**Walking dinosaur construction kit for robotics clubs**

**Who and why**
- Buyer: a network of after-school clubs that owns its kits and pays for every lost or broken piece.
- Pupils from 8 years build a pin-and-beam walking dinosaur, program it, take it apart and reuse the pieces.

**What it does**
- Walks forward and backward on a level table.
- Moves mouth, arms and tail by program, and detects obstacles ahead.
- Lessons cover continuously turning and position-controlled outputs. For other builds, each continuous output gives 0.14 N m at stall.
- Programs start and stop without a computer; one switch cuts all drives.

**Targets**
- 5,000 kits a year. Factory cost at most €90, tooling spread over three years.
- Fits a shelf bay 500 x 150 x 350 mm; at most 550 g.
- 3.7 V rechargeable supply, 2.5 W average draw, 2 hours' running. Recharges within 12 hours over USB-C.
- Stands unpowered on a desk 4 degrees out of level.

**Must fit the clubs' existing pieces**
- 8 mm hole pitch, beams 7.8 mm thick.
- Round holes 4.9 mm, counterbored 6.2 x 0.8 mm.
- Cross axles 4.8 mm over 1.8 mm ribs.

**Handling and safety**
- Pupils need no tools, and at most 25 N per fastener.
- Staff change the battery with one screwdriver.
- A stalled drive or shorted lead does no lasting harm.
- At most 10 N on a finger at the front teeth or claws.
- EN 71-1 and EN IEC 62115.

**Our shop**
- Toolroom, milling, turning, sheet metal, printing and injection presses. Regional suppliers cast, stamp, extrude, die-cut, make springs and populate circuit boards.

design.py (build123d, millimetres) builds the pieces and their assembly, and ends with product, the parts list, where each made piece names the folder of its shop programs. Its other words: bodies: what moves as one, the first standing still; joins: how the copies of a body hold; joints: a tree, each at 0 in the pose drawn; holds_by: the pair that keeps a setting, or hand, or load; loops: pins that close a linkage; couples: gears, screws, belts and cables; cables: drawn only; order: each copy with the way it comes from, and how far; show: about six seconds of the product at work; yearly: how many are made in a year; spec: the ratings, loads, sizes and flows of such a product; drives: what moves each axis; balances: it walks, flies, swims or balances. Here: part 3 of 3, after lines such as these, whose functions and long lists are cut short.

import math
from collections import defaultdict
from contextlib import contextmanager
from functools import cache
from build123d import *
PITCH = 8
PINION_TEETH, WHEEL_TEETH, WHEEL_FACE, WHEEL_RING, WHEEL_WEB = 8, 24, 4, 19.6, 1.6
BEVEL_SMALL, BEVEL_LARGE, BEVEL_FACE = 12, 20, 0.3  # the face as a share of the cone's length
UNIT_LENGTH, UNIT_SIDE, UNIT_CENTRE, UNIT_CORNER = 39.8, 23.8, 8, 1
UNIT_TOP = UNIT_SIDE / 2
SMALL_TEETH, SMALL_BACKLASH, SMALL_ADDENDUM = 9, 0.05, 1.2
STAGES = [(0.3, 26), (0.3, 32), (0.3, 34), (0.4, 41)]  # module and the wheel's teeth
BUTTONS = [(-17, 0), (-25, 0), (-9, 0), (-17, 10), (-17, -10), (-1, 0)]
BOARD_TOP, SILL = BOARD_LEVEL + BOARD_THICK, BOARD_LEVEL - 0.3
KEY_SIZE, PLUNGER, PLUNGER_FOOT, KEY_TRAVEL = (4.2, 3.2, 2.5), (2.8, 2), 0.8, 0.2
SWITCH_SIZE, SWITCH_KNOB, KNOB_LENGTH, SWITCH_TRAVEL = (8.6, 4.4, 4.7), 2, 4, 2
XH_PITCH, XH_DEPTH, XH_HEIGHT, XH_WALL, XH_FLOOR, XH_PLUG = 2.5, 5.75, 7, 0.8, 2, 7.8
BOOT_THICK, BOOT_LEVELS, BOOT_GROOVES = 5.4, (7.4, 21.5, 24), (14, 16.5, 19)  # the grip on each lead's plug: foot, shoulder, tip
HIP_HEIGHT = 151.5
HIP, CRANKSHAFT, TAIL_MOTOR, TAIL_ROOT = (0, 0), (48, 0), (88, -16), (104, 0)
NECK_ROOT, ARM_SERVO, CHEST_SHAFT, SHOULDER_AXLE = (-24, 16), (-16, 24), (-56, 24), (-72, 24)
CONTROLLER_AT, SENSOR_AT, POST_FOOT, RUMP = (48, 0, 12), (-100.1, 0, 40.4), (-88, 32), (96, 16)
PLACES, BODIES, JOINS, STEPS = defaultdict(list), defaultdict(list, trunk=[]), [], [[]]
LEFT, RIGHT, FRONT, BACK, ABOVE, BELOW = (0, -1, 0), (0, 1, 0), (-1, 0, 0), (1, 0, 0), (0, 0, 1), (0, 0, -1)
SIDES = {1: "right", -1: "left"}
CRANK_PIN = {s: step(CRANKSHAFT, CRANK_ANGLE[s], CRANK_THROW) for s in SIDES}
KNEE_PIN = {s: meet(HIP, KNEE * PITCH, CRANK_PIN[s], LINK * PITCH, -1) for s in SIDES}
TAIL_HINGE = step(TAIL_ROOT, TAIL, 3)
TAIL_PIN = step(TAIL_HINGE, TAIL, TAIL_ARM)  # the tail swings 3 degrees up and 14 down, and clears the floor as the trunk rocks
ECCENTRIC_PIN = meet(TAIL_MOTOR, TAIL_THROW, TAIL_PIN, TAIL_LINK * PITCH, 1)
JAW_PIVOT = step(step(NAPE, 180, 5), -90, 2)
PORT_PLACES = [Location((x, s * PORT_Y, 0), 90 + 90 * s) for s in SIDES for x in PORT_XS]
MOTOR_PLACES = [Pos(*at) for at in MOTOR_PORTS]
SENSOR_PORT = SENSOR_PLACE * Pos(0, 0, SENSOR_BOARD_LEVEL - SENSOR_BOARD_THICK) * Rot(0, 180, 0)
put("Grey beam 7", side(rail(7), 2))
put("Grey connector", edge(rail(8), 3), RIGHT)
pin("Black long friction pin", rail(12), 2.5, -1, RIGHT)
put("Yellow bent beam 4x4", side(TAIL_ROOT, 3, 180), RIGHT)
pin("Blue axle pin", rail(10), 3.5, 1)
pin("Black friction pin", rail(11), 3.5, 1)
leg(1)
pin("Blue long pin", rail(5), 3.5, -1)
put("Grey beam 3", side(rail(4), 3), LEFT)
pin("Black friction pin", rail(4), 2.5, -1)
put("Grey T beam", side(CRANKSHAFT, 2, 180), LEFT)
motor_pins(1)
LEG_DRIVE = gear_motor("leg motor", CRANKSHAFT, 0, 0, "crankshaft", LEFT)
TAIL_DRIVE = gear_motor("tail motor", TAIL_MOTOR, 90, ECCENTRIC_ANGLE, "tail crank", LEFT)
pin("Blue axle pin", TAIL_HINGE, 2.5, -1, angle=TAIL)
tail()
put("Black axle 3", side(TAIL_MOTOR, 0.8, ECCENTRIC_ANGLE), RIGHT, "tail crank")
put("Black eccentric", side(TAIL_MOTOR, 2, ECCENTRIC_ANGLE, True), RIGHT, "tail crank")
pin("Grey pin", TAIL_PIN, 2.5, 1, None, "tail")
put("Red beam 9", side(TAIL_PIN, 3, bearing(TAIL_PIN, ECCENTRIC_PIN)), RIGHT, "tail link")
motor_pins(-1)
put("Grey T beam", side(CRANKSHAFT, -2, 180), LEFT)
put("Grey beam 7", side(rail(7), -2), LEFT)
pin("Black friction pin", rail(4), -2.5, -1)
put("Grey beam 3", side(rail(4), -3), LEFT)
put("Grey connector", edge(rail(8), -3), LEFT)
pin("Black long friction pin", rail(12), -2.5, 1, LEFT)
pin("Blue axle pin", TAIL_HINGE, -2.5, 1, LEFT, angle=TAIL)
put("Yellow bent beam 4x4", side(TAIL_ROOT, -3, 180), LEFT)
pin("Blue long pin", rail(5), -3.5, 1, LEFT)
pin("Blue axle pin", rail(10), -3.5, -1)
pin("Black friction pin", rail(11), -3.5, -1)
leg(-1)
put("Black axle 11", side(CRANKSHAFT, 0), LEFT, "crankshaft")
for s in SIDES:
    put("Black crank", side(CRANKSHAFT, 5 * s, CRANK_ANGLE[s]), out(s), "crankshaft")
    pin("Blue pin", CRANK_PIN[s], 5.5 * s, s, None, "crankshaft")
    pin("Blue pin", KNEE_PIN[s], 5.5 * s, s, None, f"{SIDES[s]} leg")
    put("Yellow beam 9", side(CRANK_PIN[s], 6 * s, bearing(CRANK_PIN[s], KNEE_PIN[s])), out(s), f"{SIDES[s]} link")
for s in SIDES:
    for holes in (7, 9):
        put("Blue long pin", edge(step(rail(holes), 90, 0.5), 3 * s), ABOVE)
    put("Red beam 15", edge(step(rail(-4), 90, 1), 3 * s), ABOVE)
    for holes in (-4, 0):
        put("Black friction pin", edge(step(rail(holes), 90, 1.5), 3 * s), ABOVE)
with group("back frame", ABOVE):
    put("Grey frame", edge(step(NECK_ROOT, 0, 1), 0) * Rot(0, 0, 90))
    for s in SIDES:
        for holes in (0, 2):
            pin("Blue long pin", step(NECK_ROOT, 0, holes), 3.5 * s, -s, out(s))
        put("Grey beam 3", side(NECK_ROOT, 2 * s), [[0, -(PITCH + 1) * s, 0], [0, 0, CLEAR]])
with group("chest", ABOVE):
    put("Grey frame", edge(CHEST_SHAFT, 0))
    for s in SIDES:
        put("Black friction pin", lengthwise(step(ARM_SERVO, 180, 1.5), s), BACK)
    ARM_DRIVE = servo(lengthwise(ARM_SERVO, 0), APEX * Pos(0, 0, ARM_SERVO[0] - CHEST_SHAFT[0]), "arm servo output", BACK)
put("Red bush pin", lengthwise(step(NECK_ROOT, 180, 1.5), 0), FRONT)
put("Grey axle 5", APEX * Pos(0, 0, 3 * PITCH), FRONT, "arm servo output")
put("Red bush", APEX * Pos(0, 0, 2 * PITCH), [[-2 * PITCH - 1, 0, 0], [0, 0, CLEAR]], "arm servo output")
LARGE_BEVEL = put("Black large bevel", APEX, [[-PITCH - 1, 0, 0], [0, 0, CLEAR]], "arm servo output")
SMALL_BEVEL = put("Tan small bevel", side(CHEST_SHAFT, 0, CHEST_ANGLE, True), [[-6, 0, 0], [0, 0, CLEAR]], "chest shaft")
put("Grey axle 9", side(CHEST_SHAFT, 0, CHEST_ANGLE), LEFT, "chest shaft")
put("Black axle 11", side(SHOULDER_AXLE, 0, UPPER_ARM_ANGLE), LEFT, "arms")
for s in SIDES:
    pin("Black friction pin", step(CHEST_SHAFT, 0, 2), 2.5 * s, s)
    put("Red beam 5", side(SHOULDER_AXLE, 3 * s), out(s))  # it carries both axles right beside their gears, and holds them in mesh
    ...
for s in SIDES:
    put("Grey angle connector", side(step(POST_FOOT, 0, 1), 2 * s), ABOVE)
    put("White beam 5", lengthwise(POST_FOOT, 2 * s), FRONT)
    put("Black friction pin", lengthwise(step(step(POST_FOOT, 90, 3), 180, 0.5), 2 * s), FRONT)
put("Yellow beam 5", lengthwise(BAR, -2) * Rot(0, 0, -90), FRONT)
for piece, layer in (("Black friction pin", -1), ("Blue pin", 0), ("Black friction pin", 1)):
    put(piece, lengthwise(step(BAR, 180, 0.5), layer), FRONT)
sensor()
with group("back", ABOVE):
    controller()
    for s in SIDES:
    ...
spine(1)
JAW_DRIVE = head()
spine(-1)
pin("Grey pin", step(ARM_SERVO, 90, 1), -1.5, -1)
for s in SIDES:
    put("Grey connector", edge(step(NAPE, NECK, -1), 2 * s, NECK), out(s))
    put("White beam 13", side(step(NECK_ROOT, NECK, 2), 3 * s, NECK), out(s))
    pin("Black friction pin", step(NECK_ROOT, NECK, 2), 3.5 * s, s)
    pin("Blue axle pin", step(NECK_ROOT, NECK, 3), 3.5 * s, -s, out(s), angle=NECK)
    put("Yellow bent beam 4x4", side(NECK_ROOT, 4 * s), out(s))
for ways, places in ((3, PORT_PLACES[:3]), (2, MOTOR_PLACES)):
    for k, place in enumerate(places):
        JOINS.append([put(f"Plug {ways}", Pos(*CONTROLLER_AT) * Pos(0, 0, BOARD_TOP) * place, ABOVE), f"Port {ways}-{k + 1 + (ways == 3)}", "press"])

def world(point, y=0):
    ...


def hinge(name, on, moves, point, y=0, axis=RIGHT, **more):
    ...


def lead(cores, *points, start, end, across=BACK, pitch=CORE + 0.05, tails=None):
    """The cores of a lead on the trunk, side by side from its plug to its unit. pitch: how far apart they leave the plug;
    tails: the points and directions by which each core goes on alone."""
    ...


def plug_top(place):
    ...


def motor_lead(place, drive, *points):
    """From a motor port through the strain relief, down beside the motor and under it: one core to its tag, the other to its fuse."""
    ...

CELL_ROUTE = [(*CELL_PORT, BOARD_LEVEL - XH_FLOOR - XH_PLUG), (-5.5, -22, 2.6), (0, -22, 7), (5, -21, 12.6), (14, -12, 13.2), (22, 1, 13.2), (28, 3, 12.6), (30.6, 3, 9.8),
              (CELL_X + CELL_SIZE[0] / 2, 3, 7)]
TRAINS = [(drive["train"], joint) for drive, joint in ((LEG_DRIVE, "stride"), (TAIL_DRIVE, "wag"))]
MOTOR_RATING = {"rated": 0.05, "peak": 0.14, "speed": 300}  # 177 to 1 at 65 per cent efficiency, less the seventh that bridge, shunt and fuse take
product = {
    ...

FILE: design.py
    "joints": [
        hinge("stride", "trunk", "crankshaft", CRANKSHAFT),
        *(hinge(f"{SIDES[s]} hip", "trunk", f"{SIDES[s]} leg", HIP, 4 * s * PITCH) for s in SIDES),
        *(hinge(f"{SIDES[s]} crank pin", "crankshaft", f"{SIDES[s]} link", CRANK_PIN[s], 6 * s * PITCH) for s in SIDES),
        hinge("jaw", "trunk", "jaw", JAW_PIVOT, axis=LEFT, range=[0, 35]),
        hinge("shoulders", "trunk", "arms", SHOULDER_AXLE, range=[-35, 20]),
        hinge("chest shaft", "trunk", "chest shaft", CHEST_SHAFT),
        hinge("arm servo output", "trunk", "arm servo output", ARM_SERVO, axis=BACK),
        hinge("wag", "trunk", "tail crank", TAIL_MOTOR),
        hinge("tail", "trunk", "tail", TAIL_HINGE),
        hinge("eccentric pin", "tail crank", "tail link", ECCENTRIC_PIN, 3 * PITCH),
        *(hinge(body, "trunk", body, (place.position.X, place.position.Z)) for train, _ in TRAINS for _, body, place in train[1:]),
        # a finger presses each button, and its key's own dome brings it back
        *({"name": f"button {k}", "type": "slide", "on": "trunk", "moves": f"button {k}", "axis": list(BELOW), "range": [0, KEY_TRAVEL], "holds_by": "hand",
           "at": world((CONTROLLER_AT[0] + x, CONTROLLER_AT[2] + BOARD_TOP + KEY_SIZE[2]), y)} for k, (x, y) in enumerate(BUTTONS, 1)),
        {"name": "power switch", "type": "slide", "on": "trunk", "moves": "power switch", "axis": list(FRONT), "range": [0, SWITCH_TRAVEL],
         "holds_by": ["Switch knob-1", "Switch-1"], "at": list((Pos(0, 0, HIP_HEIGHT + SWITCH_SIZE[2] / 2) * PLACES["Switch knob"][0]).position)},
    ],
    "loops": [
        *({"between": [f"{SIDES[s]} link", f"{SIDES[s]} leg"], "at": world(KNEE_PIN[s], 6 * s * PITCH), "axis": list(RIGHT)} for s in SIDES),
        {"between": ["tail link", "tail"], "at": world(TAIL_PIN, 3 * PITCH), "axis": list(RIGHT)},
    ],
    "couples": [
        {"follows": "chest shaft", "drive": "shoulders", "ratio": -WHEEL_TEETH / PINION_TEETH, "between": ["Dark pinion-1", "Dark shoulder gear-1"]},
        {"follows": "arm servo output", "drive": "chest shaft", "ratio": -BEVEL_SMALL / BEVEL_LARGE, "between": [LARGE_BEVEL, SMALL_BEVEL]},
        *({"follows": train[k + 1][1], "drive": train[k][1] if k else joint, "ratio": -teeth / SMALL_TEETH, "between": [train[k + 1][0], train[k][0]]}
          for train, joint in TRAINS for k, (_, teeth) in enumerate(reversed(STAGES))),
    ],
    "drives": [
        {"joint": "stride", "by": LEG_DRIVE["by"], **MOTOR_RATING},
        {"joint": "wag", "by": TAIL_DRIVE["by"], **MOTOR_RATING},
        {"joint": "jaw", "by": JAW_DRIVE, "rated": 0.05, "peak": 0.15, "speed": 330},  # its clutch slips at the peak
        {"joint": "shoulders", "by": ARM_DRIVE, "rated": 0.072, "peak": 0.216, "speed": 183},  # the same, through 1.8 to 1 at 80 per cent
    ],
    "balances": True,  # at rest it stands on a slope of 10 degrees fore and aft, but only 5 toward the side of its lifted foot
    # Supply: one 3.7 V cell through a resettable 3 A fuse and the power switch's MOSFET; USB-C charges it at 0.25 A.
    # VBAT 3.7 V: motor bridge DRV8833 (0.7 A a motor, each behind a resettable fuse of its own) and the step-up converter.
    # 5 V, 1.5 A from the step-up converter: both servos (0.7 A each), sensor (15 mA), controller, serial bridge and lamp (50 mA).
    # The six ports lie behind a resettable 1.5 A fuse of their own, which opens when a lead or jumper wire shorts one.
    # Leg motor: bridge B, right motor port. Tail motor: bridge A, left motor port. Sensor, jaw servo, arm servo: the three right ports, front to back.
    # The controller reads the current of each motor and of the ports. It stops a motor that draws 0.45 A for half a second,
    # and lets a servo go that draws 0.4 A for a tenth of a second, which keeps a held arm under 0.13 N m.
    # The power switch cuts all drives
    "cables": [
        *lead(3, plug_top(PORT_PLACES[0]), (41, 23, 59), (22, 24, 52), (-6, 20, 39), (-34, 17, 41), (-58, 7, 43), (-70, 0, SENSOR_AT[2]),
              tuple((SENSOR_PORT * Pos(0, 0, BOOT_LEVELS[-1])).position), start=ABOVE, end=FRONT),
        *lead(3, plug_top(PORT_PLACES[1]), (52, 28, 60), (24, 30, 53), (-10, 25, 43), (-42, 16, 50), (-68, 13, 70), (-90, 5, 82),
              (JAW_PIVOT[0] + UNIT_CENTRE + UNIT_LENGTH / 2, 4, JAW_PIVOT[1] - 6), start=ABOVE, end=FRONT),
        *lead(3, plug_top(PORT_PLACES[2]), (64, 30, 59), (44, 35, 44), (12, 32, 31), (-6, 25, 30), (-8, UNIT_TOP, 30), start=ABOVE, end=LEFT),
        *motor_lead(MOTOR_PLACES[0], LEG_DRIVE, (80, 18, 60), (84, 34, 48), (82, 43, 20), (76, 43, -4), (70, 36, -17), (67, 21, -22), (67, 6, -22)),
        *motor_lead(MOTOR_PLACES[1], TAIL_DRIVE, (83, -7, 59), (96, 0, 47), (110, 2, 26), (112, 0, 10)),
        *lead(3, *(tuple(Vector(CONTROLLER_AT) + point) for point in CELL_ROUTE), start=BELOW, end=FRONT, across=RIGHT, pitch=XH_PITCH),
    ],
    "order": STEPS[0],
    "show": [
        {"move": {"stride": 720, "wag": 720}, "seconds": 2.6, "steady": True},
        {"move": {"jaw": 35, "shoulders": 20}, "seconds": 0.5},
        {"move": {"jaw": 0, "shoulders": -35}, "seconds": 1.3},
        {"move": {"stride": 1080, "wag": 1080, "jaw": 25, "shoulders": 10}, "seconds": 1.3, "steady": True},
        {"move": {"jaw": 0, "shoulders": 0}, "seconds": 0.5},
    ],
    "spec": {"grams": 480, "size": [431, 120, 280], "volts": 3.7, "watts": 2.5, "run_hours": 2,
             "loads": [{"joint": joint, "newton_metres": MOTOR_RATING["peak"]} for joint in ("stride", "wag")]},
}
